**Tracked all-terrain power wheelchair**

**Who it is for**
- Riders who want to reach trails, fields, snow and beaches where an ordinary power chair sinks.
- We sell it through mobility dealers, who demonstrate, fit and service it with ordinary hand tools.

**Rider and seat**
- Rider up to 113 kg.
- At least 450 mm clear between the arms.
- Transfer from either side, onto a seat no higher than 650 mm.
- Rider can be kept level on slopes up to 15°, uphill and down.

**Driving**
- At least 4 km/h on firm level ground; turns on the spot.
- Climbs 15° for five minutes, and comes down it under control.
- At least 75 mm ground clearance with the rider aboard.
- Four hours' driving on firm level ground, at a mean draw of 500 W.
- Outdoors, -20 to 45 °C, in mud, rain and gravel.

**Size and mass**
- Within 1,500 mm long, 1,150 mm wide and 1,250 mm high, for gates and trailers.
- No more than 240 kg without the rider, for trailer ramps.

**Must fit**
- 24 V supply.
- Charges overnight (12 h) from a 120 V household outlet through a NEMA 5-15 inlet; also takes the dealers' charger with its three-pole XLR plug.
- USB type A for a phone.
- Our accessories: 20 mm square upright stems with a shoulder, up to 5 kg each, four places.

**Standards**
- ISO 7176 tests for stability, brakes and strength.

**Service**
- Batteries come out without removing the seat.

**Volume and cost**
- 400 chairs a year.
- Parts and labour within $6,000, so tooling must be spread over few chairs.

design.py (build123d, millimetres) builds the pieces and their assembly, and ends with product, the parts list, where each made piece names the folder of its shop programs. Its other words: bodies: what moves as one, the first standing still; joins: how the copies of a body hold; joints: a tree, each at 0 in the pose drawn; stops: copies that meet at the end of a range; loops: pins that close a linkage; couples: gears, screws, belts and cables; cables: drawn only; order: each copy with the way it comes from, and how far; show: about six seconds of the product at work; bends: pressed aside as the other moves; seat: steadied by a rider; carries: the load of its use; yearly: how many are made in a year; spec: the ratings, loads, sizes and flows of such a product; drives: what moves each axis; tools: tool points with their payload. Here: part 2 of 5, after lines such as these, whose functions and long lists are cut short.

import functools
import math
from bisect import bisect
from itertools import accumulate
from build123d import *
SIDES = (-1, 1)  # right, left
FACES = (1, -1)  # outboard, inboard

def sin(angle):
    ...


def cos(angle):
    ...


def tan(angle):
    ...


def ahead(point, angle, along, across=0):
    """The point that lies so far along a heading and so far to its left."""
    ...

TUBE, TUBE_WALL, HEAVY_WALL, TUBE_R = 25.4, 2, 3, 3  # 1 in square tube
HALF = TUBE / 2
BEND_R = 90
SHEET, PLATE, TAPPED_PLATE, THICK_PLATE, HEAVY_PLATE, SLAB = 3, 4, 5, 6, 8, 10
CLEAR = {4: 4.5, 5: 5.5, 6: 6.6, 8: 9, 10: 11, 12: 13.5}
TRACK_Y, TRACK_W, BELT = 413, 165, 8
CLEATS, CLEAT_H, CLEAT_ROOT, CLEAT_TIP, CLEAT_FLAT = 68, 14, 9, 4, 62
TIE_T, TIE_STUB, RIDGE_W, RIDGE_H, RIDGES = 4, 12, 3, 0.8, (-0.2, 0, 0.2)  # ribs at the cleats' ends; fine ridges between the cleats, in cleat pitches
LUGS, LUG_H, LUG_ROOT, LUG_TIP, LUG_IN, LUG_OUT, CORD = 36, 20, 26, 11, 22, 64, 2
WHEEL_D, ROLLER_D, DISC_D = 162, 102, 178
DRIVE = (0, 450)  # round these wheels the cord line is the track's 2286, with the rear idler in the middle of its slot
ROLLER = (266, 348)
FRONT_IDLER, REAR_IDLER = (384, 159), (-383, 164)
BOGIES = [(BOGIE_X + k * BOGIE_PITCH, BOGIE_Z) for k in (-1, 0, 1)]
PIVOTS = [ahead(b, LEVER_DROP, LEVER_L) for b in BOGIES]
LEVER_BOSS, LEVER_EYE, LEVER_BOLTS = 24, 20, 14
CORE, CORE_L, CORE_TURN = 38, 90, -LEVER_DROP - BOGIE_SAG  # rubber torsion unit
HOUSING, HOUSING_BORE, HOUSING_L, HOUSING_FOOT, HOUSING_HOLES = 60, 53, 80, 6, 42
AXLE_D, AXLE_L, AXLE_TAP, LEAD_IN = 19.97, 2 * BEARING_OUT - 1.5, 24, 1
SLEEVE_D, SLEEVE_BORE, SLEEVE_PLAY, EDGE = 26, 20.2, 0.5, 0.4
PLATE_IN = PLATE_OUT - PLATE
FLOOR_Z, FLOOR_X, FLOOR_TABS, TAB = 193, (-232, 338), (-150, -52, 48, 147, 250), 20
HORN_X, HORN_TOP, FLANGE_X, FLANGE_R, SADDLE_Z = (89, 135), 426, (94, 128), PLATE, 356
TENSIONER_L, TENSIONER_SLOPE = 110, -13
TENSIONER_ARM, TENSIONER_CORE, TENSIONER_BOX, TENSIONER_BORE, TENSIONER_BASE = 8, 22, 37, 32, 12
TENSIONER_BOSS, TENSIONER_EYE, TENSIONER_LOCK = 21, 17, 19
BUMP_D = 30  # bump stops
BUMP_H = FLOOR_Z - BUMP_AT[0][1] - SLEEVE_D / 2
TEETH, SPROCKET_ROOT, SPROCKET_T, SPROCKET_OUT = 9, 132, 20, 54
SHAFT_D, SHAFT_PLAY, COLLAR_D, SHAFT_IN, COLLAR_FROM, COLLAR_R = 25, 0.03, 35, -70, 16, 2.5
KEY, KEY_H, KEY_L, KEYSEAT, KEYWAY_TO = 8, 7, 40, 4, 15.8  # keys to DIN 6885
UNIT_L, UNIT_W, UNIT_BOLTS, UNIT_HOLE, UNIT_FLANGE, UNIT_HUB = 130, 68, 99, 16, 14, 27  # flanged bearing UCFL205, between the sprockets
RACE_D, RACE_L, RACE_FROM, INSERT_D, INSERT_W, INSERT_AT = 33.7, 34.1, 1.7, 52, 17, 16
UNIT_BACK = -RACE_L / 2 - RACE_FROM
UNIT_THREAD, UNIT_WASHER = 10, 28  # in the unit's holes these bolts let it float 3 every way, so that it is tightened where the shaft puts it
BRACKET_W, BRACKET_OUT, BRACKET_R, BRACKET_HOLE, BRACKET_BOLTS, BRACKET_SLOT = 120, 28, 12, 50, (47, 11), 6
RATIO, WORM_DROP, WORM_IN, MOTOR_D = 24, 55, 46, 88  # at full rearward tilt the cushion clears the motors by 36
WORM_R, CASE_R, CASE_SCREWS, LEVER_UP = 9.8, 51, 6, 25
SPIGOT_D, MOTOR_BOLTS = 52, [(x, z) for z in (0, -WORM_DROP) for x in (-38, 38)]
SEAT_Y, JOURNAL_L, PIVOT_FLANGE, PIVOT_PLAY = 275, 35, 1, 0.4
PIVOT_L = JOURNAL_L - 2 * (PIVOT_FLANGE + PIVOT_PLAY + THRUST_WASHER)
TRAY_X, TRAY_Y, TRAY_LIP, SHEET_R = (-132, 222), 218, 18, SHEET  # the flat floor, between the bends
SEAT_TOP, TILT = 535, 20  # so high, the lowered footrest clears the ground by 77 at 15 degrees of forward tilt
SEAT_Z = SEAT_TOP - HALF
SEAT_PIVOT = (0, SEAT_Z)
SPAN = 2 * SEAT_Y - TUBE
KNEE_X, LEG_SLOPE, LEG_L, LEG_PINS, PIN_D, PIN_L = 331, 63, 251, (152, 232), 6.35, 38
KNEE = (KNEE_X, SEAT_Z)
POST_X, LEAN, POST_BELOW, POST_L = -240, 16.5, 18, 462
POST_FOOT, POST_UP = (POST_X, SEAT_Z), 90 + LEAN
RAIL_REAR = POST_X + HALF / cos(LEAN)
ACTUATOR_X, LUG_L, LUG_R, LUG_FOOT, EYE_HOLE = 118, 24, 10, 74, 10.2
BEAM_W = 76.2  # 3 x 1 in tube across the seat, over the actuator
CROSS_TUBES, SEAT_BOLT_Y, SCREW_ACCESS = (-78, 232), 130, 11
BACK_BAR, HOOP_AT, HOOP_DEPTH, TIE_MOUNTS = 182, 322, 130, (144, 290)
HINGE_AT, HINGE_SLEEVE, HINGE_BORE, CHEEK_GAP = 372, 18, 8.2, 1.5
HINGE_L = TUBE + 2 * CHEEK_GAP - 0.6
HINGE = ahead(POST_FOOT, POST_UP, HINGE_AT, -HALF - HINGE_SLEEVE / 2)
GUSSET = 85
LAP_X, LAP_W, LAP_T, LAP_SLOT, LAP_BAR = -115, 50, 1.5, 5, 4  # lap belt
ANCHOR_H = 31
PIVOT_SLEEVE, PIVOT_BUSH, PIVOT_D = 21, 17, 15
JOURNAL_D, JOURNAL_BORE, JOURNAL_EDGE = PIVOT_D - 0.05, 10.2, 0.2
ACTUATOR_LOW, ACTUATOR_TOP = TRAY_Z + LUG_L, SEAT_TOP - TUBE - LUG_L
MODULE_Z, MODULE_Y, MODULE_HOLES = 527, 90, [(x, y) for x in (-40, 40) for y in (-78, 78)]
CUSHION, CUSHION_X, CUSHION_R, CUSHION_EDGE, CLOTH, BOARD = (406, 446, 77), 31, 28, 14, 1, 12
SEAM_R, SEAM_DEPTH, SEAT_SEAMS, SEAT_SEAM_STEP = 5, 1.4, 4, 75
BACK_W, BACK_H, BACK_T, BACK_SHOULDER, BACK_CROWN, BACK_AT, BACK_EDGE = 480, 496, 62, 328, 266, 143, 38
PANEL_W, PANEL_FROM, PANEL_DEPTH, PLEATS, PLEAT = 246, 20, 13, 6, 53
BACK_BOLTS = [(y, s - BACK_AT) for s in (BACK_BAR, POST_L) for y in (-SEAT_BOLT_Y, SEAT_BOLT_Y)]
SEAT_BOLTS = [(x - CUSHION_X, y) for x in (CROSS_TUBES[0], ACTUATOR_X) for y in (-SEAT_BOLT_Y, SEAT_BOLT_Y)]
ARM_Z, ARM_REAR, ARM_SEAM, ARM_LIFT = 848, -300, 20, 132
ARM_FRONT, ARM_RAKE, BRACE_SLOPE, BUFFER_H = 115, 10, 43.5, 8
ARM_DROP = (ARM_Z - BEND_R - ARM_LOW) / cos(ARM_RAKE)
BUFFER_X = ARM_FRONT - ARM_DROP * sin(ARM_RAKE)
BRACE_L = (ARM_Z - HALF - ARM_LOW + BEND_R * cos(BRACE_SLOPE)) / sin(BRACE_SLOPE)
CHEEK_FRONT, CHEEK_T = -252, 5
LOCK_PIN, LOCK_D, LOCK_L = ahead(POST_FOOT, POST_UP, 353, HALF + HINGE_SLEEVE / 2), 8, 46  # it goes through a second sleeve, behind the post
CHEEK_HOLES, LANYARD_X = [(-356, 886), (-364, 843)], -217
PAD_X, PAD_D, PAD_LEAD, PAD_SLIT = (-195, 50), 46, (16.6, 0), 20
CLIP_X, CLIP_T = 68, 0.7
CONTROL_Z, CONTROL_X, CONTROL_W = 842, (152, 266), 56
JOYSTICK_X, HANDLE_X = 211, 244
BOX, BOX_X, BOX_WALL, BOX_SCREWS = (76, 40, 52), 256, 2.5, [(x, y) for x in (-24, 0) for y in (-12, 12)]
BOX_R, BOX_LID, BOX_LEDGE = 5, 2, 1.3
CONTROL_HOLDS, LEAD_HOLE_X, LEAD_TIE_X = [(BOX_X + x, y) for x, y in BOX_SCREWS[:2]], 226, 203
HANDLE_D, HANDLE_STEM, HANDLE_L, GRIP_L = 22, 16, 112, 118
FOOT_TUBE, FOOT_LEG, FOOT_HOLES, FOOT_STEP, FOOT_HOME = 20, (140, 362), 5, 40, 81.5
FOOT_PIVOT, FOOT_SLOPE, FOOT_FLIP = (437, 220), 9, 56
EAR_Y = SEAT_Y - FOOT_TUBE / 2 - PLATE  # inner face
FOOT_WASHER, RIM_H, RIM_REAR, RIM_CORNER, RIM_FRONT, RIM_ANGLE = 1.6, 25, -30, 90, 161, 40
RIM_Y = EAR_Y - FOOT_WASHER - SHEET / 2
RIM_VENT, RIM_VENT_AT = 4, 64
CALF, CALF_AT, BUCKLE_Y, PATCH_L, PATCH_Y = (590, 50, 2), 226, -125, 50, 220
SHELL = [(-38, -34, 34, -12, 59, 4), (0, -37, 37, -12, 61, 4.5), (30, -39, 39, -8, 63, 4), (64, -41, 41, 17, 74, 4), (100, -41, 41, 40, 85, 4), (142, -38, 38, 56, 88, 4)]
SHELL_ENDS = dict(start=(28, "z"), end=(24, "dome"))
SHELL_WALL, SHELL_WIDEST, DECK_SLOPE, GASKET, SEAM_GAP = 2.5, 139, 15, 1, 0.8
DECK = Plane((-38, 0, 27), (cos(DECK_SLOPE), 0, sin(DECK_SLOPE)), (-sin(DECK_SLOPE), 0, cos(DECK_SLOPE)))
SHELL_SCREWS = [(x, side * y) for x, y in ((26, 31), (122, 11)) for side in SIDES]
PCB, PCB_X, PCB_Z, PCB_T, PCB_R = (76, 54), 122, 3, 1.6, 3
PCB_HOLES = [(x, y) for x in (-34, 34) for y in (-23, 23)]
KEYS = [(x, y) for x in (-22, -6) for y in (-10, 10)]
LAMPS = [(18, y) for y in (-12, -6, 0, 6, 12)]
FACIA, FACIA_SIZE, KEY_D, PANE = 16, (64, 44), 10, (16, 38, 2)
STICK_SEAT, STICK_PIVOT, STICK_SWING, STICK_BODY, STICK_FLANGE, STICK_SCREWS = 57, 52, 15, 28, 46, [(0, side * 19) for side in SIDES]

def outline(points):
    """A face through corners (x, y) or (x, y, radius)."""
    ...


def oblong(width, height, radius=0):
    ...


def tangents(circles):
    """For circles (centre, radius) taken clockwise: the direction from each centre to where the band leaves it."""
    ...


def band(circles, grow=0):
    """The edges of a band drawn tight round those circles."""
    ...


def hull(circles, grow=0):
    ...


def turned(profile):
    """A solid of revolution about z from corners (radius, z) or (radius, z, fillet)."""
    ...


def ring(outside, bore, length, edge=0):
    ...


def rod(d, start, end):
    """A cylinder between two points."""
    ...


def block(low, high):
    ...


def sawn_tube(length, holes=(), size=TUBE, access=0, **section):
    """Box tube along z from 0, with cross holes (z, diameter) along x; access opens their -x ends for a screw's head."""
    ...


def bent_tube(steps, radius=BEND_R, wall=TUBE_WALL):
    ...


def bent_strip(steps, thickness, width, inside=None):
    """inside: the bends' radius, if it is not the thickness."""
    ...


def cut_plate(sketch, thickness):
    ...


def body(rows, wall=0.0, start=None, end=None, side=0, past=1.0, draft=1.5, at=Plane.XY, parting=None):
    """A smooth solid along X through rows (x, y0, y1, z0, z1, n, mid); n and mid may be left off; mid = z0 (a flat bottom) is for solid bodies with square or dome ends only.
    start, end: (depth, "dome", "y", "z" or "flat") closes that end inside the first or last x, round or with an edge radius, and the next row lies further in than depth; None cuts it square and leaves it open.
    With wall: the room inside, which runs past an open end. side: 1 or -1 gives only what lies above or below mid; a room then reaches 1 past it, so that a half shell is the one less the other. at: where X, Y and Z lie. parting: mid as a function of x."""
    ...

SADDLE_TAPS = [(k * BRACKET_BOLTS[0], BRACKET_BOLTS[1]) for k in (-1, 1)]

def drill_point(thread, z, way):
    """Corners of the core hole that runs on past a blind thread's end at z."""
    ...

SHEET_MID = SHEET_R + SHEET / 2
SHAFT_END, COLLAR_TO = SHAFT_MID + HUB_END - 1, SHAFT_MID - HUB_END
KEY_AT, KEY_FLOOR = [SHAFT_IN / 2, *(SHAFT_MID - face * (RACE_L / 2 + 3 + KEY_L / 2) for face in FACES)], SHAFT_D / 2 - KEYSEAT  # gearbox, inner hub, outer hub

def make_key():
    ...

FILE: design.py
def make_drive_shaft():  # z outboard from the tower; it floats in the gearbox, so that the track frame alone places the sprockets
    r, collar = (SHAFT_D - SHAFT_PLAY) / 2, COLLAR_D / 2
    with BuildPart() as shaft:
        add(turned([(0, SHAFT_IN), (r - LEAD_IN, SHAFT_IN), (r, SHAFT_IN + LEAD_IN), (r, COLLAR_FROM, COLLAR_R), (collar, COLLAR_FROM), (collar, COLLAR_TO), (r, COLLAR_TO), (r, SHAFT_END - LEAD_IN), (r - LEAD_IN, SHAFT_END),
                    (5, SHAFT_END), (5, SHAFT_END - AXLE_TAP), *drill_point(10, SHAFT_END - AXLE_TAP, -1)]))
        with Locations(*[(KEY_FLOOR, 0, z) for z in KEY_AT]):
            add(make_key(), mode=Mode.SUBTRACT)
    return shaft.part


BRACKET_AXIS, BRACKET_BEND = DRIVE[1] - SADDLE_Z, HEAVY_PLATE + BRACKET_R
BRACKET_FOOT, BRACKET_SLOTS = BRACKET_OUT - UNIT_BACK - BRACKET_R, BRACKET_BOLTS[1] - UNIT_BACK
BRACKET_TAPS = [(0, BRACKET_AXIS + k * UNIT_BOLTS / 2) for k in (-1, 1)]


def bracket_flat(foot=0):
    """y up from the saddle plate; foot: the unfolded length of the foot."""
    half = [(BRACKET_W / 2, BRACKET_BEND - foot), (BRACKET_W / 2, 32, 10), (UNIT_W / 2 + 2, BRACKET_AXIS + 12, 30)]
    with BuildSketch() as flat:
        add(outline(half + [(0, BRACKET_AXIS + 86, 16)] + [(-p[0], *p[1:]) for p in reversed(half)]))
        with Locations((0, BRACKET_AXIS)):
            Circle(BRACKET_HOLE / 2, mode=Mode.SUBTRACT)
        with Locations(*BRACKET_TAPS):
            Circle(UNIT_THREAD / 2, mode=Mode.SUBTRACT)
    return flat.sketch


def make_bearing_bracket():  # takes the track's pull in the middle of the track; its slots line the sprockets up with the wheels
    with BuildPart() as bracket:
        extrude(bracket_flat(), amount=HEAVY_PLATE, dir=(0, 0, 1))
        add(Plane((0, BRACKET_BEND + 1, HEAVY_PLATE / 2), (0, -1, 0), (-1, 0, 0)) * bent_strip([(1, 90), (BRACKET_FOOT, 0)], HEAVY_PLATE, BRACKET_W, BRACKET_R))
        with BuildSketch(Plane.XZ):
            with Locations(*[(x, HEAVY_PLATE + BRACKET_SLOTS) for x, _ in SADDLE_TAPS]):
                SlotCenterToCenter(BRACKET_SLOT, CLEAR[10], rotation=90)
        extrude(amount=-HEAVY_PLATE, mode=Mode.SUBTRACT)
    return bracket.part


def make_drive_bearing_housing():  # z out of its back
    ear = (UNIT_L - UNIT_BOLTS) / 2
    with BuildPart() as housing:
        with BuildSketch():
            add(hull([((-UNIT_BOLTS / 2, 0), ear), ((0, 0), UNIT_W / 2), ((UNIT_BOLTS / 2, 0), ear), ((0, 0), UNIT_W / 2)]))
        extrude(amount=UNIT_FLANGE)
        add(peg(UNIT_W - 6, (0, 0), UNIT_HUB, UNIT_FLANGE, 3))
        with Locations((0, 0, INSERT_AT)):
            Sphere(INSERT_D / 2, mode=Mode.SUBTRACT)
        Hole(INSERT_D / 2 - 2)
        with Locations(*[(k * UNIT_BOLTS / 2, 0) for k in (-1, 1)]):
            Hole(UNIT_HOLE / 2)
    return housing.part


def make_drive_bearing_insert():  # outer ring, balls and seals; it swivels in the housing
    with BuildPart() as insert:
        Sphere(INSERT_D / 2)
        Cylinder(INSERT_D, INSERT_W, mode=Mode.INTERSECT)
        Hole(RACE_D / 2 + 0.05)
    return insert.part


TRACK_PATH = [(DRIVE, DISC_D / 2), (ROLLER, ROLLER_D / 2), (FRONT_IDLER, WHEEL_D / 2), (BOGIES[2], WHEEL_D / 2), (BOGIES[0], WHEEL_D / 2), (REAR_IDLER, WHEEL_D / 2)]


def along_track(count, phase=0):
    """Even places on the cord line, counted from the apex: x along the belt, y outward."""
    edges, places = band(TRACK_PATH, CORD), []
    ends = list(accumulate(e.length for e in edges))
    apex = math.radians(tangents(TRACK_PATH)[-1] % 360 - 90) * (DISC_D / 2 + CORD)
    for k in range(count):
        s = (apex + (k + phase) * ends[-1] / count) % ends[-1]
        edge = edges[i := bisect(ends, s)]
        part = 1 - (ends[i] - s) / edge.length
        places.append(Plane(edge.position_at(part), edge.tangent_at(part), (0, 0, 1)).location)
    return places


def make_track():  # bought, moulded endless; its cords are left off
    top, tip, w = BELT - CORD, BELT - CORD + CLEAT_H, TRACK_W / 2
    with BuildPart() as cleat:
        with BuildSketch():
            add(outline([(-CLEAT_ROOT / 2, top - 1), (CLEAT_ROOT / 2, top - 1), (CLEAT_TIP / 2, tip), (-CLEAT_TIP / 2, tip)]))
        extrude(amount=w, both=True)
        with BuildSketch(Plane.ZY):
            add(outline([(-w, 0), (w, 0), (w, top + 2), (CLEAT_FLAT, tip), (-CLEAT_FLAT, tip), (-w, top + 2)]))
        extrude(amount=CLEAT_ROOT, both=True, mode=Mode.INTERSECT)
    lug = Solid.make_loft([Wire.make_polygon([(-x, y, a), (x, y, a), (x, y, b), (-x, y, b)]) for x, y, a, b in ((LUG_ROOT / 2, 1, LUG_IN, LUG_OUT), (LUG_TIP / 2, -CORD - LUG_H, LUG_IN + 4, LUG_OUT - 7))], ruled=True)
    ridge = outline([(-RIDGE_W, top - RIDGE_H), (RIDGE_W, top - RIDGE_H), (0, top + RIDGE_H)])
    stub = Pos(0, 0, -TIE_T / 2) * cut_plate(outline([(0, top - 2), (TIE_STUB, top - 2), (0, tip - 1)]), TIE_T)
    cleats, ties = along_track(CLEATS, 0.5), []
    for k in range(0, CLEATS, 2):  # a rib ties each pair of cleats, at the two edges in turn; at the other edge it has two stubs
        z = (CLEAT_FLAT - 1 - TIE_T / 2) * (1 if k % 4 == 2 else -1)
        corners = [(place * Pos(0, y, z - TIE_T / 2)).position for place, y in ((cleats[k], top - 2), (cleats[k + 1], top - 2), (cleats[k + 1], tip - 1), (cleats[k], tip - 1))]
        ties += [Solid.extrude(Face(Wire.make_polygon(corners)), (0, 0, TIE_T)), cleats[k] * Pos(0, 0, -z) * stub, cleats[k + 1] * Location((0, 0, -z), (0, 180, 0)) * stub]
    lugs = along_track(LUGS, TEETH / 4 % 1)  # in the sprocket's pockets, one of which looks forward
    with BuildPart() as track:
        with BuildSketch():
            add(hull(TRACK_PATH, BELT))
            add([place * ridge for phase in RIDGES for place in along_track(CLEATS, phase)])
            add(hull(TRACK_PATH), mode=Mode.SUBTRACT)
        extrude(amount=w, both=True)
        add([place * cleat.part for place in cleats] + ties + [place * Rot(0, turn, 0) * lug for place in lugs for turn in (0, 180)])
    return track.part


def cords_at(core, bore):
    """Diameter of the rubber cords, drawn a little into core and housing, and their distance from the axis."""
    corner = bore / 2 * math.sqrt(2)
    r = (corner - core / 2) / (1 + math.sqrt(2))
    return 2 * r + 0.6, core / 2 + r


def make_torsion_housing():
    top = FLOOR_Z - PIVOTS[0][1]
    with BuildPart() as housing:
        with BuildSketch():
            RectangleRounded(HOUSING, HOUSING, 6)
            with Locations((0, top)):
                Rectangle(HOUSING, HOUSING / 2, align=(Align.CENTER, Align.MAX))
                Rectangle(2 * HOUSING_HOLES + 18, HOUSING_FOOT, align=(Align.CENTER, Align.MAX))
            RectangleRounded(HOUSING_BORE, HOUSING_BORE, 4, mode=Mode.SUBTRACT)
        extrude(amount=HOUSING_L / 2, both=True)
        for x in (-HOUSING_HOLES, HOUSING_HOLES):
            add(rod(CLEAR[8], (x, 0, 0), (x, top, 0)), mode=Mode.SUBTRACT)
    return housing.part


def make_torsion_core():
    with BuildPart() as core:
        with BuildSketch():
            RectangleRounded(CORE, CORE, 4, rotation=45)
        extrude(amount=CORE_L / 2, both=True)
        for face in FACES:
            for k in range(4):
                x, y = ahead((0, 0), 90 * k, LEVER_BOLTS)
                add(rod(8, (x, y, face * CORE_L / 2), (x, y, face * (CORE_L / 2 - 22))), mode=Mode.SUBTRACT)
    return core.part


def make_torsion_cord():
    return ring(cords_at(CORE, HOUSING_BORE)[0], 0, HOUSING_L)


TENSIONER_BODY = PLATE_IN - TENSIONER_ARM / 2 - 1


def make_tensioner_housing():
    with BuildPart() as housing:
        add(ring(58, 0, TENSIONER_BASE))
        with Locations((-TENSIONER_LOCK, 0)):
            Hole(3)
        with BuildSketch(Plane.XY.offset(TENSIONER_BASE)):
            RectangleRounded(TENSIONER_BOX, TENSIONER_BOX, 5)
            RectangleRounded(TENSIONER_BORE, TENSIONER_BORE, 3, mode=Mode.SUBTRACT)
        extrude(amount=TENSIONER_BODY - TENSIONER_BASE)
        Hole(5)
    return housing.part


def make_tensioner_arm():
    with BuildPart() as arm:
        with BuildSketch():
            add(hull([((0, 0), TENSIONER_BOSS), ((TENSIONER_L, 0), TENSIONER_EYE)]))
        extrude(amount=TENSIONER_ARM / 2, both=True)
        with BuildSketch():
            RectangleRounded(TENSIONER_CORE, TENSIONER_CORE, 3, rotation=45)
        extrude(amount=TENSIONER_BASE + 1 - PLATE_IN)
        with Locations((TENSIONER_L, 0)):
            Hole(SLEEVE_BORE / 2)
    return arm.part


def make_tensioner_cord():
    return ring(cords_at(TENSIONER_CORE, TENSIONER_BORE)[0], 0, TENSIONER_BODY - TENSIONER_BASE)


def make_bump_stop():
    return turned([(0, 0), (BUMP_D / 2 - 4, 0, 3), (BUMP_D / 2, BUMP_H), (4, BUMP_H), (4, BUMP_H + 10), (0, BUMP_H + 10)])


# ---------------------------------------------------------------- gearmotor
# Gearbox parts: z outboard from the tower. Motor parts: z rearward along the worm, from under the drive axis.

OUTPUT_BEARINGS, WORM_BEARINGS, MOTOR_FACE, BRAKE_END = (-14, -82), (-42, 57, 263), 70, 322
POLES, BRUSH_AT = 4, 240  # a magnet and a brush to each pole


def make_gearbox_case_right():
    def worm(d, start, end):
        return rod(d, (-start, -WORM_DROP, -WORM_IN), (-end, -WORM_DROP, -WORM_IN))

    with BuildPart() as case:
        add(turned([(0, -87), (33, -87, 3), (33, -76, 2), (CASE_R, -74, 3), (CASE_R, -68), (CASE_R - 0.6, -67.5), (CASE_R, -67), (CASE_R, -14, 6), (33, -14), (33, 0),
                    (SPIGOT_D / 2, 0), (SPIGOT_D / 2, 6.5), (SPIGOT_D / 2 - 0.5, 7), (0, 7)]))
        with PolarLocations(0, CASE_SCREWS):  # the cover's screws, and the ribs between them
            add([rod(8.5, (42, 0, -79), (42, 0, -72)), Rot(0, 0, 180 / CASE_SCREWS) * Pos(0, 1.5, 0) * (Plane.XZ * cut_plate(outline([(30, -72), (CASE_R - 2, -72), (30, -85)]), 3))])
        add([worm(56, -48, MOTOR_FACE), worm(MOTOR_D, MOTOR_FACE - 10, MOTOR_FACE)])
        add([rod(18, (x, y, -WORM_IN + 14), (x, y, 0)) for x, y in MOTOR_BOLTS])
        add(turned([(0, -82), (27.5, -82), (27.5, -72), (25, -72), (25, -66), (CASE_R - 4.5, -66), (CASE_R - 4.5, -24), (25, -24), (25, -14), (27.5, -14), (27.5, -4), (23.5, -4), (23.5, 7), (0, 7)]), mode=Mode.SUBTRACT)
        add([worm(28, -42, MOTOR_FACE), worm(32, -42, -33), worm(32, 57, 66)], mode=Mode.SUBTRACT)
        add([rod(8, (x, y, -20), (x, y, 0)) for x, y in MOTOR_BOLTS], mode=Mode.SUBTRACT)
    return case.part


def make_gearbox_case_left():
    with BuildPart() as case:
        add(make_gearbox_case_right())
        mirror(about=Plane.XZ, mode=Mode.REPLACE)
    return case.part


def make_gearbox_output():  # worm wheel on a hollow, keyed hub
    bore, seat, wheel = SHAFT_D / 2, 17.48, WORM_DROP - WORM_R - 0.2
    with BuildPart() as output:
        add(turned([(bore, -81.5), (seat, -81.5), (seat, -72), (20, -72), (20, -58), (wheel, -58), (wheel, -34), (20, -34), (20, -14), (seat, -14), (seat, 7), (bore + 0.5, 7), (bore, 6.5)]))
        add(block((0, -KEY / 2, -82), (KEYWAY_TO, KEY / 2, 7)), mode=Mode.SUBTRACT)
    return output.part


def make_output_bearing():
    return ring(55, 35, 10, 0.5)


def make_output_seal():
    return turned([(23.7, 0), (23.7, 7), (17, 7), (17, 4), (19, 5), (22, 5), (22, 0)])


def make_worm_bearing():
    return ring(32, 15, 9, 0.3)


def make_motor_armature():  # worm, laminations, windings, commutator
    r = 7.48
    return turned([(0, -41.5), (r, -41.5), (r, -33), (WORM_R, -33), (WORM_R, 57), (r, 57), (r, 82), (26, 82, 8), (26, 100), (31, 100), (31, 210), (26, 210), (26, 224, 8), (16, 224), (16, 252), (9.5, 252), (9.5, 263),
                   (r, 263), (r, 286), (0, 286)])


def make_motor_stator():  # can and magnets
    with BuildPart() as stator:
        with BuildSketch(Plane.XY.offset(95)):
            Circle(MOTOR_D / 2 - 3)
            Circle(31.7, mode=Mode.SUBTRACT)
            with PolarLocations(MOTOR_D / 4, POLES):
                Rectangle(MOTOR_D / 2, 16, mode=Mode.SUBTRACT)
        extrude(amount=120)
        add(Pos(0, 0, MOTOR_FACE) * ring(MOTOR_D, MOTOR_D - 8, 155))
    return stator.part


def make_motor_end_bell():
    with BuildPart() as bell:
        add(turned([(MOTOR_D / 2 - 4, 225), (MOTOR_D / 2, 225), (MOTOR_D / 2, 276), (12, 276), (12, 272), (16, 272), (16, 263), (22, 263), (22, 268), (MOTOR_D / 2 - 4, 268)]))
        with PolarLocations(0, POLES):  # brush holders
            add(rod(20, (19, 0, BRUSH_AT), (MOTOR_D / 2 + 0.5, 0, BRUSH_AT)))
            add(rod(12, (0, 0, BRUSH_AT), (MOTOR_D, 0, BRUSH_AT)), mode=Mode.SUBTRACT)
    return bell.part


def make_motor_brush():  # carbon, spring and cap
    return turned([(0, 16.05), (6, 16.05), (6, MOTOR_D / 2 + 0.5), (0, MOTOR_D / 2 + 0.5)])


def make_brake_disc():
    return turned([(7.48, 276.1), (33, 276.1), (33, 281), (11, 281), (11, 286), (7.48, 286)])


def make_brake_body():  # pressure plate, springs, coil and cover
    return turned([(MOTOR_D / 2, 276), (MOTOR_D / 2, BRAKE_END, 5), (0, BRAKE_END), (0, 318), (14, 318), (14, 281.1), (36, 281.1), (36, 276)])


def make_brake_lever():  # pushed outward for towing
    with BuildPart() as lever:
        add(rod(6, (0, 0, 0), (0, 0, 30)))
        with Locations((0, 0, 36)):
            Sphere(10)
    return lever.part


SWITCH, SWITCH_GAP = (10, 20, 14), 5


def make_freewheel_switch():  # z along the lever, which holds its plunger in only while the brake is engaged
    with BuildPart() as switch:
        with BuildSketch():
            with Locations((SWITCH_GAP + SWITCH[0] / 2, 0)):
                RectangleRounded(*SWITCH[:2], 1.5)
        extrude(amount=SWITCH[2])
        add(rod(3, (3, 0, SWITCH[2] - 3), (SWITCH_GAP, 0, SWITCH[2] - 3)))
    return switch.part


# ---------------------------------------------------------------- seat frame

KNEE_CUT = BEND_R * tan(LEG_SLOPE / 2)
RAIL_BLANK = RAIL_REAR - HALF * tan(LEAN) - 1  # where the tube starts before its end is mitred
SEAT_RAIL = [(KNEE_X - KNEE_CUT - RAIL_BLANK, -LEG_SLOPE), (LEG_L - KNEE_CUT, 0)]
BUFFER_HOLE, RAIL_HOLES = 6, (-190, CROSS_TUBES[0])  # they hold it for the mitre, and vent it and the cross tube


def make_seat_rail():
    knee = (KNEE_X - RAIL_BLANK, 0)
    with BuildPart() as rail:
        add(bent_tube(SEAT_RAIL))
        split(bisect_by=Plane((RAIL_REAR - RAIL_BLANK, 0, 0), z_dir=(cos(LEAN), sin(LEAN), 0)))
        for d, x in [(PIVOT_SLEEVE, SEAT_PIVOT[0]), (CLEAR[8], LAP_X)] + [(CLEAR[6], x) for x in RAIL_HOLES]:
            add(rod(d, (x - RAIL_BLANK, 0, -TUBE), (x - RAIL_BLANK, 0, TUBE)), mode=Mode.SUBTRACT)
        add(rod(BUFFER_HOLE, (BUFFER_X - RAIL_BLANK, 0, 0), (BUFFER_X - RAIL_BLANK, TUBE, 0)), mode=Mode.SUBTRACT)
        for s in LEG_PINS:
            add(rod(CLEAR[6], *(ahead(knee, -LEG_SLOPE, s, n) for n in (-TUBE, TUBE))), mode=Mode.SUBTRACT)
    return rail.part


SEAT_TUBE_HOLES = [(SPAN / 2 + side * SEAT_BOLT_Y, CLEAR[6]) for side in SIDES]


def make_seat_cross_tube():
    return sawn_tube(SPAN, SEAT_TUBE_HOLES, access=SCREW_ACCESS)


def make_actuator_beam():
    return sawn_tube(SPAN, SEAT_TUBE_HOLES, access=SCREW_ACCESS, width=BEAM_W)


HOOP_R = 80
BACK_HOOP = [(POST_BELOW + POST_L - HOOP_R, 90), (2 * (SEAT_Y - HOOP_R), 90), (POST_BELOW + POST_L - HOOP_R, 0)]
REAR_HOOP = [(HOOP_DEPTH - HOOP_R, 90), (2 * (SEAT_Y - HOOP_R), 90), (HOOP_DEPTH - HOOP_R, 0)]
TIE_HOLE, HOOP_HOLES = 5, [(POST_BELOW + POST_L, SEAT_Y + side * SEAT_BOLT_Y) for side in SIDES]


def make_back_hoop():
    with BuildPart() as hoop:
        add(bent_tube(BACK_HOOP, HOOP_R))
        for at in HOOP_HOLES:
            add([rod(CLEAR[6], (*at, -TUBE), (*at, 0)), rod(SCREW_ACCESS, (*at, 0), (*at, TUBE))], mode=Mode.SUBTRACT)
        for s in TIE_MOUNTS:
            add(rod(TIE_HOLE, (POST_BELOW + s, 0, 0), (POST_BELOW + s, 2 * SEAT_Y, 0)), mode=Mode.SUBTRACT)
    return hoop.part


def make_rear_hoop():
    return bent_tube(REAR_HOOP, HOOP_R)


def make_back_gusset():
    return cut_plate(outline([(8, 0), (GUSSET, 0), (GUSSET, 6, 2), (*ahead((0, 0), POST_UP, GUSSET, -6), 2), ahead((0, 0), POST_UP, GUSSET), ahead((0, 0), POST_UP, 8)]), PLATE)


def make_accessory_socket():
    return sawn_tube(TUBE)


def make_hinge_sleeve():
    return ring(HINGE_SLEEVE, HINGE_BORE, HINGE_L, EDGE)


def make_pivot_sleeve():
    return ring(PIVOT_SLEEVE - 0.1, PIVOT_BUSH, PIVOT_L, EDGE)


def make_pivot_journal():  # its bolt clamps it to the tower, and the seat turns on it
    return ring(JOURNAL_D, JOURNAL_BORE, JOURNAL_L, JOURNAL_EDGE)


MODULE_X = (CROSS_TUBES[0] + HALF, ACTUATOR_X - BEAM_W / 2)


def make_module_plate():
    with BuildPart() as plate:
        with BuildSketch():
            with Locations((sum(MODULE_X) / 2, 0)):
                Rectangle(MODULE_X[1] - MODULE_X[0], 2 * MODULE_Y)
        extrude(amount=TAPPED_PLATE)
        with Locations(*MODULE_HOLES):
            Hole(2.5)
    return plate.part


# ---------------------------------------------------------------- upholstery: board, foam and cover

TEE_NUT_D, TEE_FLANGE, TEE_FLANGE_T = 7.5, 19, 1.3


def seat_edge(inset):
    x, y = CUSHION[0] / 2 - inset, CUSHION[1] / 2 - inset
    return outline([(a, b, CUSHION_R - inset) for a, b in ((-x, -y), (x, -y), (x, y), (-x, y))])


def back_edge(inset):
    w, slope = BACK_W / 2 - inset, math.degrees(math.atan2(BACK_W - BACK_CROWN, 2 * (BACK_H - BACK_SHOULDER)))
    half = [(w, inset, 56 - inset), (w, BACK_SHOULDER - inset * tan(slope / 2), 70 - inset), (BACK_CROWN / 2 - inset * tan(45 - slope / 2), BACK_H - inset, 56 - inset)]
    return outline(half + [(-x, y, r) for x, y, r in reversed(half)])


def seam(path, inset):
    """What the stitching draws in along a path that lies over the cover."""
    with BuildPart() as groove:
        with BuildSketch(Plane(path @ 0, z_dir=path % 0)):
            Circle(SEAM_R + inset)
        sweep(path=path)
    return groove.part


@functools.cache
def seat_form(inset):
    over = SEAM_R - SEAM_DEPTH
    x, z, low = CUSHION[0] / 2 + over, CUSHION[2] + over, BOARD + CLOTH - inset
    with BuildPart() as form:
        extrude(seat_edge(inset), amount=CUSHION[2] - inset)
        fillet(form.edges().group_by(Axis.Z)[-1], CUSHION_EDGE - inset)
        for side in SIDES:  # the middle panel runs over the front and the rear edge
            with BuildLine(Plane.XZ.offset(side * PANEL_W / 2)) as path:
                FilletPolyline((-x, low), (-x, z), (x, z), (x, low), radius=CUSHION_EDGE + over)
            add(seam(path.wire(), inset), mode=Mode.SUBTRACT)
        for k in range(SEAT_SEAMS):  # it is quilted across
            at = (k - (SEAT_SEAMS - 1) / 2) * SEAT_SEAM_STEP
            add(rod(2 * (SEAM_R + inset), *((at, side * PANEL_W / 2, z + 0.3) for side in SIDES)), mode=Mode.SUBTRACT)
        reach = (CUSHION_EDGE + over + 0.5) * cos(45)  # the seam between face and border runs round the edge
        add(seam((Pos(0, 0, CUSHION[2] - CUSHION_EDGE + reach) * seat_edge(CUSHION_EDGE - reach)).outer_wire(), inset), mode=Mode.SUBTRACT)
    return form.part


@functools.cache
def back_form(inset):
    top, crown = PANEL_FROM + PLEATS * PLEAT, 9
    radius = (PLEAT ** 2 / 4 + crown ** 2) / (2 * crown)
    with BuildPart() as sunk:  # the sunk panel with its rolls
        with BuildSketch(Plane.XY.offset(BACK_T - PANEL_DEPTH + 1 - inset)):
            RectangleRounded(PANEL_W + 2 * inset, 2 * (top + inset), 8 + inset)
        extrude(amount=PANEL_DEPTH + inset)
        for k in range(PLEATS):
            add(rod(2 * (radius - inset), *((x, PANEL_FROM + (k + 0.5) * PLEAT, BACK_T - PANEL_DEPTH + crown - radius) for x in (-BACK_W, BACK_W))), mode=Mode.SUBTRACT)
    with BuildPart() as form:
        extrude(back_edge(inset), amount=BACK_T - inset)
        fillet(form.edges().group_by(Axis.Z)[-1], BACK_EDGE - inset)
        add(sunk.part, mode=Mode.SUBTRACT)
        reach = (BACK_EDGE + SEAM_R - SEAM_DEPTH) * cos(45)  # the seam between face and border runs round the edge
        add(seam((Pos(0, 0, BACK_T - BACK_EDGE + reach) * back_edge(BACK_EDGE - reach)).outer_wire(), inset), mode=Mode.SUBTRACT)
    return form.part


def pad_board(edge, bolts):
    with BuildPart() as board:
        extrude(edge(CLOTH), amount=BOARD)
        with Locations(*bolts):
            Hole(TEE_NUT_D / 2)
    return board.part

def pad_foam(form, bolts):
    with BuildPart() as foam:
        add(form(CLOTH))
        split(bisect_by=Plane.XY.offset(BOARD))
        for x, y in bolts:  # room for the tee nuts and the screws' tips
            add(Pos(x, y, BOARD) * turned([(0, 0), (TEE_FLANGE / 2 + 1.5, 0), (TEE_FLANGE / 2 + 1, 8), (0, 8)]), mode=Mode.SUBTRACT)
    return foam.part


def pad_cover(form):
    with BuildPart() as cover:
        add(form(0))
        add(form(CLOTH), mode=Mode.SUBTRACT)
    return cover.part


def make_seat_board():
    return pad_board(seat_edge, SEAT_BOLTS)


def make_seat_foam():
    return pad_foam(seat_form, SEAT_BOLTS)


def make_seat_cover():
    return pad_cover(seat_form)


def make_back_board():
    return pad_board(back_edge, BACK_BOLTS)


def make_back_foam():
    return pad_foam(back_form, BACK_BOLTS)


def make_back_cover():
    return pad_cover(back_form)


ANCHOR_Y, ANCHOR_BAR = SEAT_Y + HALF + SHEET / 2, SEAT_Z + ANCHOR_H - LAP_BAR / 2


def make_belt_anchor():
    half = [(12, -12, 10), (LAP_W / 2 + 5, ANCHOR_H - 15, 4), (LAP_W / 2 + 5, ANCHOR_H, 3)]
    with BuildPart() as anchor:
        with BuildSketch():
            add(outline(half + [(-x, y, r) for x, y, r in reversed(half)]))
            with Locations((0, ANCHOR_H - LAP_BAR - LAP_SLOT / 2)):
                RectangleRounded(LAP_W + 3, LAP_SLOT, 1, mode=Mode.SUBTRACT)
        extrude(amount=SHEET)
        Hole(CLEAR[8] / 2)
    return anchor.part


def make_lap_belt():
    loop, corner = math.hypot(SHEET, LAP_BAR) / 2, (CUSHION[1] / 2 - CUSHION_EDGE, SEAT_TOP + CUSHION[2] - CUSHION_EDGE)
    over = [((-ANCHOR_Y, ANCHOR_BAR), loop), ((-corner[0], corner[1]), CUSHION_EDGE), (corner, CUSHION_EDGE), ((ANCHOR_Y, ANCHOR_BAR), loop)]
    with BuildPart() as belt:
        with BuildSketch(Plane.YZ):
            add(hull(over, LAP_T))
            add(hull(over), mode=Mode.SUBTRACT)
            with Locations((0, ANCHOR_BAR)):
                Rectangle(2 * ANCHOR_Y, TUBE, align=(Align.CENTER, Align.MAX), mode=Mode.SUBTRACT)
            with Locations(*[(side * ANCHOR_Y, ANCHOR_BAR) for side in SIDES]):
                Circle(loop + LAP_T - 0.1)
                Circle(loop + 0.02, mode=Mode.SUBTRACT)
        extrude(amount=LAP_W / 2, both=True)
    return belt.part


def make_belt_buckle():  # with its lift lever
    with BuildPart() as buckle:
        with BuildSketch():
            RectangleRounded(LAP_W + 10, 70, 6)
        extrude(amount=7)
        with BuildSketch(Plane.XY.offset(7)):
            RectangleRounded(LAP_W, 56, 4)
        extrude(amount=2)
    return buckle.part


# ---------------------------------------------------------------- arms

BRACE_STOCK = HALF / tan(BRACE_SLOPE) + 1  # what the mitre takes off
ARM_LOOP = [(ARM_FRONT - ARM_SEAM, -90 - ARM_RAKE), (ARM_DROP, ARM_RAKE - 90 - BRACE_SLOPE), (BRACE_L + BRACE_STOCK, 0)]
TAB_HOLE = 3.2


def make_arm_loop():
    with BuildPart() as loop:
        add(bent_tube(ARM_LOOP))
        add(block((ARM_REAR - ARM_SEAM, -HALF, -TUBE), (-TUBE, 2 * TUBE, TUBE)), mode=Mode.SUBTRACT)
        add(rod(TAB_HOLE, (CLIP_X - ARM_SEAM, 0, 0), (CLIP_X - ARM_SEAM, -TUBE, 0)), mode=Mode.SUBTRACT)
    return loop.part


ARM_RAIL_L, ARM_RAIL_HOLES = ARM_SEAM - ARM_REAR, [(LANYARD_X - ARM_REAR, TAB_HOLE)]


def make_arm_rail():  # butt-welded to the loop under the pad, so that the brace can be mitred
    return sawn_tube(ARM_RAIL_L, ARM_RAIL_HOLES)


def make_hinge_cheek():
    x, z = HINGE
    low, high = ARM_Z - HALF, ARM_Z + HALF
    with BuildPart() as cheek:
        with BuildSketch():
            add(outline([(CHEEK_FRONT, low, 3), (CHEEK_FRONT, high, 3), (x + 11, high, 8), (x + 11, z + 13, 11), (-386, z + 13, 36), (-386, low, 20)]))
        extrude(amount=CHEEK_T)
        with Locations(HINGE, LOCK_PIN):
            Hole(HINGE_BORE / 2)
        with Locations(*CHEEK_HOLES):
            Hole(2.5)
    return cheek.part


LEAD_HOLE = 9
CONTROL_PLATE_HOLES = [(HANDLE_X, 0, 8.4), (LEAD_HOLE_X, 0, LEAD_HOLE), (LEAD_TIE_X, 0, TIE_HOLE)]
BOX_HOLE = CLEAR[4]
FORK_ROOT = ARM_FRONT + math.sqrt((BEND_R + HALF) ** 2 - (CONTROL_Z - THICK_PLATE - ARM_Z + BEND_R) ** 2)  # where the loop's bend drops under the plate


def make_control_plate():  # takes either the hand control or the grab handle
    back, front = CONTROL_X
    with BuildPart() as plate:
        with BuildSketch():
            half = [(FORK_ROOT, HALF), (back, HALF), (back, HALF + 7, 2), (back + 40, CONTROL_W / 2, 10), (front, CONTROL_W / 2, 8)]
            add(outline(half + [(p[0], -p[1], *p[2:]) for p in reversed(half)]))
        extrude(amount=THICK_PLATE)
        for x, y, d in CONTROL_PLATE_HOLES + [(BOX_X + x, y, BOX_HOLE) for x, y in BOX_SCREWS]:
            with Locations((x, y)):
                Hole(d / 2)
    return plate.part


def make_cheek_packer():  # gives the cheeks room beside the back post
    return cut_plate(outline([(x, ARM_Z + z * HALF, 1) for x, z in ((ARM_REAR + 2, -1), (CHEEK_FRONT - 2, -1), (CHEEK_FRONT - 2, 1), (ARM_REAR + 2, 1))]), CHEEK_GAP)


def pad_roll(inset):
    with BuildPart() as roll:
        with BuildSketch(Plane.XY.offset(inset)):
            RectangleRounded(PAD_D - 2 * inset, PAD_D - 2 * inset, 19 - inset)
        extrude(amount=PAD_X[1] - PAD_X[0] - 2 * inset)
        fillet([e for face in roll.faces().filter_by(Plane.XY) for e in face.edges()], 4 - inset)
    return roll.part


def make_arm_pad():  # a slit foam roll that grips the rail; the lead lies in the slit
    with BuildPart() as pad:
        add(pad_roll(CLOTH))
        with BuildSketch():
            RectangleRounded(TUBE - 0.4, TUBE - 0.4, TUBE_R)
            with Locations((PAD_D / 2, 0)):
                Rectangle(PAD_D, PAD_SLIT)
        extrude(amount=PAD_X[1] - PAD_X[0], mode=Mode.SUBTRACT)
    return pad.part


def make_pad_wrap():  # closes by hook and loop
    with BuildPart() as wrap:
        add(pad_roll(0))
        add(pad_roll(CLOTH), mode=Mode.SUBTRACT)
        with BuildSketch():
            RectangleRounded(TUBE + 0.4, TUBE + 0.4, TUBE_R)
            with Locations(PAD_LEAD):
                Rectangle(8, 7.5)  # way for the lead
        extrude(amount=PAD_X[1] - PAD_X[0], mode=Mode.SUBTRACT)
    return wrap.part


HANDLE_TAP, HANDLE_SHOULDER = 18, BOX[2]


def make_handle_post():
    r, stem, top = HANDLE_D / 2, HANDLE_STEM / 2, HANDLE_SHOULDER
    return turned([*reversed(drill_point(8, HANDLE_TAP, 1)), (4, HANDLE_TAP), (4, 0), (stem - 0.5, 0), (stem, 0.5), (stem, top), (r, top), (r, top + HANDLE_L - 1), (r - 1, top + HANDLE_L), (0, top + HANDLE_L)])


def make_handle_grip():
    bore = HANDLE_D / 2 - 0.35
    return turned([(bore, 0), (15.5, 0, 2), (15.5, 8, 2), (13.5, 10), (16, GRIP_L - 12), (15, GRIP_L - 10), (16, GRIP_L - 8), (16, GRIP_L, 4), (0, GRIP_L), (0, HANDLE_L - 4), (bore, HANDLE_L - 4)])


ROCKER_Z, ROCKER_CUT = 28, (13, 19)


def make_rocker_box():
    length, width, height = BOX
    with BuildPart() as box:
        with BuildSketch():
            RectangleRounded(length, width, BOX_R)
        extrude(amount=height)
        for inset, level in ((BOX_WALL, BOX_WALL), (BOX_LEDGE, height - BOX_LID)):
            with BuildSketch(Plane.XY.offset(level)):
                RectangleRounded(length - 2 * inset, width - 2 * inset, BOX_R - inset)
            extrude(amount=height, mode=Mode.SUBTRACT)
        with BuildSketch(Plane.YZ):
            with Locations((0, ROCKER_Z)):
                Rectangle(*ROCKER_CUT)
        extrude(amount=-length, mode=Mode.SUBTRACT)
        for d, x, y in [(BOX_HOLE, *at) for at in BOX_SCREWS] + [(HANDLE_STEM + 0.4, HANDLE_X - BOX_X, 0), (7, LEAD_HOLE_X - BOX_X, 0)]:
            with Locations((x, y)):
                Hole(d / 2)
    return box.part


def make_rocker_lid():  # lies in the box's rebate, under the handle's shoulder
    less = 2 * BOX_LEDGE + 0.4
    with BuildPart() as lid:
        with BuildSketch():
            RectangleRounded(BOX[0] - less, BOX[1] - less, BOX_R - less / 2)
            with Locations((HANDLE_X - BOX_X, 0)):
                Circle(HANDLE_STEM / 2 + 0.2, mode=Mode.SUBTRACT)
        extrude(amount=BOX_LID)
    return lid.part


def make_rocker_switch():  # z out of the panel; it has no tabs: its lead is potted into its underside
    with BuildPart() as switch:
        add(block((0.2 - ROCKER_CUT[1] / 2, 0.1 - ROCKER_CUT[0] / 2, -13), (ROCKER_CUT[1] / 2 - 0.2, ROCKER_CUT[0] / 2 - 0.1, 0)))
        add(block((-11, -8, 0), (11, 8, 1.5)))
        add([block((x - 2, -ROCKER_CUT[0] / 2 - 0.6, -BOX_WALL - 2), (x + 2, ROCKER_CUT[0] / 2 + 0.6, -BOX_WALL)) for x in (-5, 5)])
        with BuildSketch(Plane.XZ):
            add(outline([(-8.5, 1.5), (8.5, 1.5), (8.5, 5.5), (0, 3.5, 8), (-8.5, 5.5)]))
        extrude(amount=5.5, both=True)
    return switch.part


# ---------------------------------------------------------------- footrest

FOOT_LEG_L = FOOT_LEG[1] - FOOT_LEG[0]
FOOT_LEG_HOLES = [(LEG_PINS[0] - FOOT_LEG[0] + k * FOOT_STEP, CLEAR[6]) for k in range(FOOT_HOLES)]


def make_foot_leg():
    return sawn_tube(FOOT_LEG_L, FOOT_LEG_HOLES, FOOT_TUBE)


def make_foot_bar():
    return sawn_tube(2 * EAR_Y, size=FOOT_TUBE)


def make_foot_ear():  # notched for the seat rail's end; its lobe is cut short, to stay 45 over the ground at full forward tilt
    def on_slope(s, n):
        return ahead(KNEE, -LEG_SLOPE, s, n)

    stop, beside = LEG_L + FOOT_HOME, -HALF - 2
    with BuildPart() as ear:
        with BuildSketch():
            add(hull([(FOOT_PIVOT, 15), (on_slope(stop, 8), 5), (on_slope(358, 5), 8.5), (on_slope(355, -12), 10)]))
            add(outline([on_slope(LEG_L, beside), (*on_slope(stop, beside), 1.5), on_slope(stop, TUBE), on_slope(LEG_L, TUBE)]), mode=Mode.SUBTRACT)
        extrude(amount=PLATE)
        with Locations(FOOT_PIVOT):
            Hole(HINGE_BORE / 2)
    return ear.part


RIM_SLANT = (RIM_FRONT - RIM_CORNER) / cos(RIM_ANGLE)
RIM_NOSE = RIM_Y - RIM_SLANT * sin(RIM_ANGLE)
RIM_CUTS = [SHEET_MID * tan(a / 2) for a in (RIM_ANGLE, 90 - RIM_ANGLE)]
FOOT_RIM = [(RIM_CORNER - RIM_REAR - RIM_CUTS[0], RIM_ANGLE), (RIM_SLANT - sum(RIM_CUTS), 90 - RIM_ANGLE), (2 * (RIM_NOSE - RIM_CUTS[1]), 90 - RIM_ANGLE),
            (RIM_SLANT - sum(RIM_CUTS), RIM_ANGLE), (RIM_CORNER - RIM_REAR - RIM_CUTS[0], 0)]


def make_foot_rim():
    with BuildPart() as rim:
        add(bent_strip(FOOT_RIM, SHEET, RIM_H))
        add(rod(HINGE_BORE, (-RIM_REAR, -SHEET, 0), (-RIM_REAR, 2 * RIM_Y + SHEET, 0)), mode=Mode.SUBTRACT)
        for y, angle in ((0, RIM_ANGLE), (2 * RIM_Y, -RIM_ANGLE)):  # it hangs by these for coating
            add(rod(RIM_VENT, *(ahead((RIM_CORNER - RIM_REAR, y), angle, RIM_VENT_AT, n) for n in (-SHEET, SHEET))), mode=Mode.SUBTRACT)
    return rim.part


HEEL_X, HEEL_L = RIM_REAR + SHEET + SHEET_R, 16


def foot_plate_flat(heel=0):
    """heel: the unfolded width of the lip that stiffens the rear edge."""
    inset = SHEET / 2
    half = [(HEEL_X - heel, RIM_Y - inset), (RIM_CORNER - inset * tan(RIM_ANGLE / 2), RIM_Y - inset, SHEET_R), (RIM_FRONT - inset, RIM_NOSE - inset * tan(45 - RIM_ANGLE / 2), SHEET_R)]
    with BuildSketch() as flat:
        add(outline(half + [(p[0], -p[1], *p[2:]) for p in reversed(half)]))
        for row in range(5):  # slots shed mud and grip the soles
            with Locations((8 + 30 * row, 0)):
                with GridLocations(1, 60, 1, 7 - row % 2 - 2 * (row == 4)):
                    SlotOverall(44, 14, rotation=90, mode=Mode.SUBTRACT)
    return flat.sketch


def make_foot_plate():
    with BuildPart() as plate:
        extrude(foot_plate_flat(), amount=SHEET, dir=(0, 0, 1))
        add(Plane((HEEL_X + 1, 0, SHEET / 2), (-1, 0, 0), (0, -1, 0)) * bent_strip([(1, 90), (HEEL_L, 0)], SHEET, 2 * RIM_Y - SHEET))
    return plate.part


def make_calf_strap():
    with BuildPart() as strap:
        with BuildSketch():
            RectangleRounded(CALF[1], CALF[0], 4)
        extrude(amount=CALF[2])
        with Locations(*[(LEG_PINS[1] - CALF_AT, side * SEAT_Y) for side in SIDES]):
            Hole(CLEAR[6] / 2)
    return strap.part


def make_strap_patch():  # doubles the webbing near each pin
    return cut_plate(oblong(CALF[1], PATCH_L, 1), CALF[2])


def make_strap_slide():
    with BuildPart() as slide:
        with BuildSketch(Plane.XZ):
            with Locations((0, CALF[2] / 2)):
                RectangleRounded(CALF[1] + 8, CALF[2] + 6, 3)
                Rectangle(CALF[1], CALF[2], mode=Mode.SUBTRACT)
        extrude(amount=11, both=True)
    return slide.part


BAIL_ROOT, BAIL_SWING = 2, 75


def make_bail_pin():  # z up out of the head
    with BuildPart() as pin:
        add(turned([(0, 4), (6, 4, 1), (6, 0), (PIN_D / 2, 0), (PIN_D / 2, 0.8 - PIN_L), (PIN_D / 2 - 0.8, -PIN_L), (0, -PIN_L)]))
        add(block((-1.1, -1.02, BAIL_ROOT - 1.02), (7, 1.02, 5)), mode=Mode.SUBTRACT)
    return pin.part


def make_bail():  # spring wire: goes round the tube and hooks over the pin's tip
    with BuildPart() as bail:
        with BuildLine(Plane.XZ):
            FilletPolyline((0, BAIL_ROOT), (44, BAIL_ROOT), (44, 5 - PIN_L), (PIN_D / 2 + 0.02, 5 - PIN_L), radius=16)
        with BuildSketch(Plane.YZ):
            with Locations((0, BAIL_ROOT)):
                Circle(1)
        sweep()
    return bail.part


# ---------------------------------------------------------------- hand control

PCB_TOP = PCB_Z + PCB_T
FACIA_UNDER = FACIA - SHELL_WALL
CORD_X, CORD_Z = -37.4, 12
XLR_X, XLR_Z, XLR_D, XLR_WELL, XLR_RIM = 68, 23, 24, 30, 3  # three-pole XLR to IEC 61076-2-103
XLR_BODY, XLR_CUPS, XLR_PINS = 17, 5, [ahead((0, 0), angle, 4) for angle in (90, 270, 0)]
HORN_HOLE, DRAIN_HOLE = (96, -15), (LEAD_HOLE_X - JOYSTICK_X, 0)  # both face the ground; the drain lies in the lowest floor, over a hole in the plate
STICK_FLOOR = STICK_SEAT - 0.8 * GASKET  # the flange's gasket is squeezed by a fifth
PILOT, PILOT_L, SCREW_SEAT = 2.3, 8.5, 5.5


def deck_z(x):
    return DECK.origin.Z + (x - DECK.origin.X) * tan(DECK_SLOPE)


def on_deck(x, y, z):
    """A point over the board's middle, in the shell's frame."""
    return tuple(DECK.from_local_coords((PCB_X + x, y, z)))


@functools.cache
def shell_body(wall=0):
    return body([(*row, deck_z(row[0])) for row in SHELL], wall, draft=2, parting=deck_z, **SHELL_ENDS)


def peg(d, at, tip, root, draft=1):
    """A drafted post or core pin, d across at its tip."""
    return Solid.make_cone(d / 2, d / 2 + abs(root - tip) * tan(draft), abs(root - tip), Plane((*at[:2], tip), z_dir=(0, 0, root - tip)))


def facia(grow, level):
    """The key panel's outline at that level over the deck, drawn upward with draft."""
    wires = [Pos(0, 0, up) * (DECK * Pos(PCB_X - 1, 0, level) * oblong(FACIA_SIZE[0] + 2 * g, FACIA_SIZE[1] + 2 * g, 6 + g)).outer_wire() for g, up in ((grow, 0), (grow + 1, 20))]
    return Solid.make_loft(wires, ruled=True)


def wall_posts(d, root, rise):
    """The four screw posts, their tips so far over the seam; the rear ones run into the side walls."""
    posts = [peg(d, at, deck_z(at[0]) + rise, root, 0.7) for at in SHELL_SCREWS]
    for x, y in SHELL_SCREWS[:2]:
        tip = deck_z(x) + rise
        sizes = ((d - 1, tip), (d - 1 + 2 * abs(root - tip) * tan(0.7), root))
        posts.append(Solid.make_loft([(Pos(x, y + math.copysign(8, y), z) * oblong(w, 16)).outer_wire() for w, z in sizes], ruled=True))
    return posts


def control_top_forms():
    """The outside, the room inside, and the pins that pierce the wall."""
    with BuildPart() as outside:
        add(shell_body())
        add([peg(STICK_FLANGE + 0.5, (0, 0), STICK_FLOOR, 80, 3), facia(0, FACIA)], mode=Mode.SUBTRACT)
    with BuildPart() as room:
        add(shell_body(SHELL_WALL))
        add([peg(STICK_FLANGE + 5, (0, 0), STICK_FLOOR - SHELL_WALL, 80, 3), facia(SHELL_WALL, FACIA_UNDER)], mode=Mode.SUBTRACT)
        for post in wall_posts(6, 100, -4):
            add(post, mode=Mode.SUBTRACT)
        for x, y in PCB_HOLES:
            tip = on_deck(x, y, PCB_TOP + PILOT_L / 2)
            post = Solid.make_loft([(Pos(*tip[:2], tip[2] + up) * oblong(8 + more, 5.4 + more, 2 + more / 2)).outer_wire() for up, more in ((-10, 0), (40, 1))], ruled=True)
            add(post.split(DECK.offset(PCB_TOP)), mode=Mode.SUBTRACT)
        add([peg(PILOT - 0.1, at, deck_z(at[0]) + 10, deck_z(at[0]) - 6, 0.6) for at in SHELL_SCREWS])
    middle = FACIA - SHELL_WALL / 2
    pins = [rod(d, (x, y, z - 6), (x, y, z + 6)) for d, (x, y, z) in [(KEY_D + 1.2, on_deck(*at, middle)) for at in KEYS] + [(STICK_BODY + 0.6, (0, 0, STICK_SEAT))] + [(3.4, (*at, STICK_SEAT)) for at in STICK_SCREWS]]
    return outside.part, room.part, pins + [Pos(on_deck(LAMPS[0][0], 0, middle)) * block((-4.5, -16, -6), (4.5, 16, 6))]


def make_control_top():
    outside, room, pins = control_top_forms()
    with BuildPart() as top:
        add(outside)
        add([room, *pins], mode=Mode.SUBTRACT)
        split(bisect_by=DECK.offset(SEAM_GAP / 2))
        with Locations(*[DECK.location * Pos(PCB_X + x, y, PCB_TOP) for x, y in PCB_HOLES]):
            add(turned([(0, -1), (PILOT / 2, -1), (PILOT / 2, PILOT_L), (0, PILOT_L + 0.3 * PILOT)]), mode=Mode.SUBTRACT)
    return top.part


def control_base_forms():
    holds, socket, boss = [(x - JOYSTICK_X, y) for x, y in CONTROL_HOLDS], (XLR_X, 0), XLR_WELL + 2 * SHELL_WALL
    with BuildPart() as outside:
        add(shell_body())
        split(bisect_by=Plane.XY)
        add(peg(boss, socket, XLR_Z - XLR_RIM, 45))
        add([peg(6.2, at, deck_z(at[0]) - SCREW_SEAT, -5, 0.7) for at in SHELL_SCREWS] + [peg(XLR_WELL, socket, XLR_Z, -5)] + [peg(3.05, at, 11, -1, 0.6) for at in holds], mode=Mode.SUBTRACT)
    with BuildPart() as room:
        add(shell_body(SHELL_WALL))
        split(bisect_by=Plane.XY.offset(SHELL_WALL))
        for post in wall_posts(10, -5, 4) + [peg(boss, socket, XLR_Z + SHELL_WALL, -5)] + [peg(8.5, at, 13, -5) for at in holds]:
            add(post, mode=Mode.SUBTRACT)
        add(peg(XLR_WELL, socket, XLR_Z + SHELL_WALL, 45))
    pins = [peg(3.2, at, deck_z(at[0]) + 2, deck_z(at[0]) - SCREW_SEAT - 1, 0.7) for at in SHELL_SCREWS] + [rod(XLR_D + 0.2, (*socket, XLR_Z - 1), (*socket, XLR_Z + 6))]
    return outside.part, room.part, pins + [peg(3, HORN_HOLE, 48, 25), peg(4, DRAIN_HOLE, SHELL_WALL + 1, -1)]


def make_control_base():
    outside, room, pins = control_base_forms()
    with BuildPart() as base:
        add(outside)
        add([room, *pins], mode=Mode.SUBTRACT)
        split(bisect_by=DECK.offset(-SEAM_GAP / 2), keep=Keep.BOTTOM)
        add(rod(LEAD_HOLE, (SHELL[0][0] - 2, 0, CORD_Z), (-20, 0, CORD_Z)), mode=Mode.SUBTRACT)
    return base.part


@functools.cache
def seam_face(wall):
    """The shell's section in the plane of the seam."""
    return (DECK.to_local_coords(shell_body(wall)) & Face.make_rect(500, 500)).faces()[0]


def make_control_gasket():
    screws = [((x - DECK.origin.X) / cos(DECK_SLOPE), y) for x, y in SHELL_SCREWS]
    with BuildPart() as gasket:
        with BuildSketch():
            add(seam_face(0))
            add(seam_face(SHELL_WALL), mode=Mode.SUBTRACT)
            for x, y in screws:
                add(hull([((x, y), 4.5), (ahead((x, y), math.copysign(90 if x < PCB_X else 45, y), 14), 5)]) & seam_face(0))
            with Locations(*screws):
                Circle(2, mode=Mode.SUBTRACT)
        extrude(amount=GASKET)
    return gasket.part


def make_control_board():
    with BuildPart() as board:
        with BuildSketch():
            RectangleRounded(*PCB, PCB_R)
        extrude(amount=PCB_T)
        with Locations(*PCB_HOLES):
            Hole(1.6)
    return board.part


KEYPAD_H, KEYPAD_X = FACIA_UNDER - PCB_TOP, sum(x for x, _ in KEYS) / len(KEYS)
KEY_REST, KEYPAD_BEAD = 5.5, 0.4  # the plungers stand 0.4 over the switches; the board squeezes the bead, and so seals the rim against the shell


def make_keypad():  # on and off, horn, slower, faster; stands on the board over its switches
    with BuildPart() as pad:
        with BuildSketch():
            RectangleRounded(32, 38, 4)
        extrude(amount=KEYPAD_H, taper=2)
        with BuildSketch():
            RectangleRounded(28, 34, 2)
        extrude(amount=KEYPAD_H - 1.5, taper=2, mode=Mode.SUBTRACT)
        with BuildSketch():
            RectangleRounded(31.2, 37.2, 3.6)
            RectangleRounded(28.8, 34.8, 2.4, mode=Mode.SUBTRACT)
        extrude(amount=-KEYPAD_BEAD, taper=20)
        for x, y in KEYS:
            add(Pos(x - KEYPAD_X, y) * turned([(0, KEY_REST), (2, KEY_REST), (2.1, KEYPAD_H - 1), (KEY_D / 2, KEYPAD_H - 1), (KEY_D / 2 - 0.2, KEYPAD_H + SHELL_WALL + 2, 1), (0, KEYPAD_H + SHELL_WALL + 2)]))
    return pad.part


def make_display_window():
    with BuildPart() as pane:
        with BuildSketch():
            RectangleRounded(PANE[0], PANE[1], 2)
        extrude(amount=PANE[2])
    return pane.part


STICK_DECK = STICK_SEAT + 4


def make_joystick_base():  # gimbal, return spring and Hall cells
    r, flange = STICK_BODY / 2, STICK_FLANGE / 2
    with BuildPart() as base:
        add(turned([(0, STICK_SEAT - 28), (r, STICK_SEAT - 28), (r, STICK_SEAT), (flange, STICK_SEAT), (flange, STICK_DECK), (9, STICK_DECK), (5, STICK_PIVOT), (0, STICK_PIVOT)]))
        with Locations((0, 0, STICK_PIVOT)):
            Sphere(6.05, mode=Mode.SUBTRACT)
        add([rod(3, (*at, STICK_SEAT), (*at, STICK_DECK)) for at in STICK_SCREWS], mode=Mode.SUBTRACT)
    return base.part


def make_joystick_gasket():
    with BuildPart() as gasket:
        add(ring(STICK_FLANGE, STICK_BODY, GASKET))
        with Locations(*STICK_SCREWS):
            Hole(1.5)
    return gasket.part


def make_joystick_stick():
    with BuildPart() as stick:
        add(turned([(0, STICK_PIVOT), (3, STICK_PIVOT), (3, 83), (17, 80), (21, 77), (22.5, 80, 1), (9.5, 90, 5), (7, 116, 2), (0, 116)]))
        with Locations((0, 0, STICK_PIVOT)):
            Sphere(6)
    return stick.part


def make_joystick_boot():
    folds = [(22.8, 0), (22.8, 4), (15, 6.5), (19.5, 9.5), (12, 12.5), (15, 15), (3, 18)]
    return turned(folds + [(3, 16.8), (12.2, 14.6), (9.5, 12.4), (16.8, 9.4), (12, 6.4), (21.3, 3), (21.3, 0)])


def make_charge_socket():  # z into the shell; the plug's barrel, 19 across, goes 14 deep round the insert
    r = XLR_D / 2
    with BuildPart() as socket:
        add(turned([(0, 0), (7.9, 0), (7.9, 12), (9.6, 12), (9.6, -2), (r + 2, -2, 0.8), (r + 2, 0), (r, 0), (r, XLR_BODY), (0, XLR_BODY)]))
        add([rod(2.5, (*at, 0), (*at, 11)) for at in XLR_PINS], mode=Mode.SUBTRACT)
        add([rod(2.5, (*at, XLR_BODY), (*at, XLR_BODY + XLR_CUPS)) for at in XLR_PINS])  # solder cups
    return socket.part


# ---------------------------------------------------------------- bought electrical units

def actuator_length(tilt):
    return math.dist(ahead(SEAT_PIVOT, tilt, ACTUATOR_X - SEAT_PIVOT[0], ACTUATOR_TOP - SEAT_Z), (ACTUATOR_X, ACTUATOR_LOW))


ACTUATOR_RET = round(actuator_length(-TILT), 1)  # pin to pin, drawn in; ordered to length, so that its end switches back up the taught ends of the tilt
ACTUATOR_STROKE = round(actuator_length(TILT) - ACTUATOR_RET)
ACTUATOR_PIN = 10.2  # pin holes
ACTUATOR_LUG = 28  # rear eye's width and thickness
ACTUATOR_SLOT = 6.5  # slot across both eyes for a flat tab, 0 in solid eyes that go inside a fork
ACTUATOR_ROD = 25  # rod diameter, also the front eye's thickness
ACTUATOR_TUBE = 38  # tube diameter
ACTUATOR_MOTOR = 46  # motor diameter plus 4
ACTUATOR_OFF = 46  # tube's axis to motor's axis
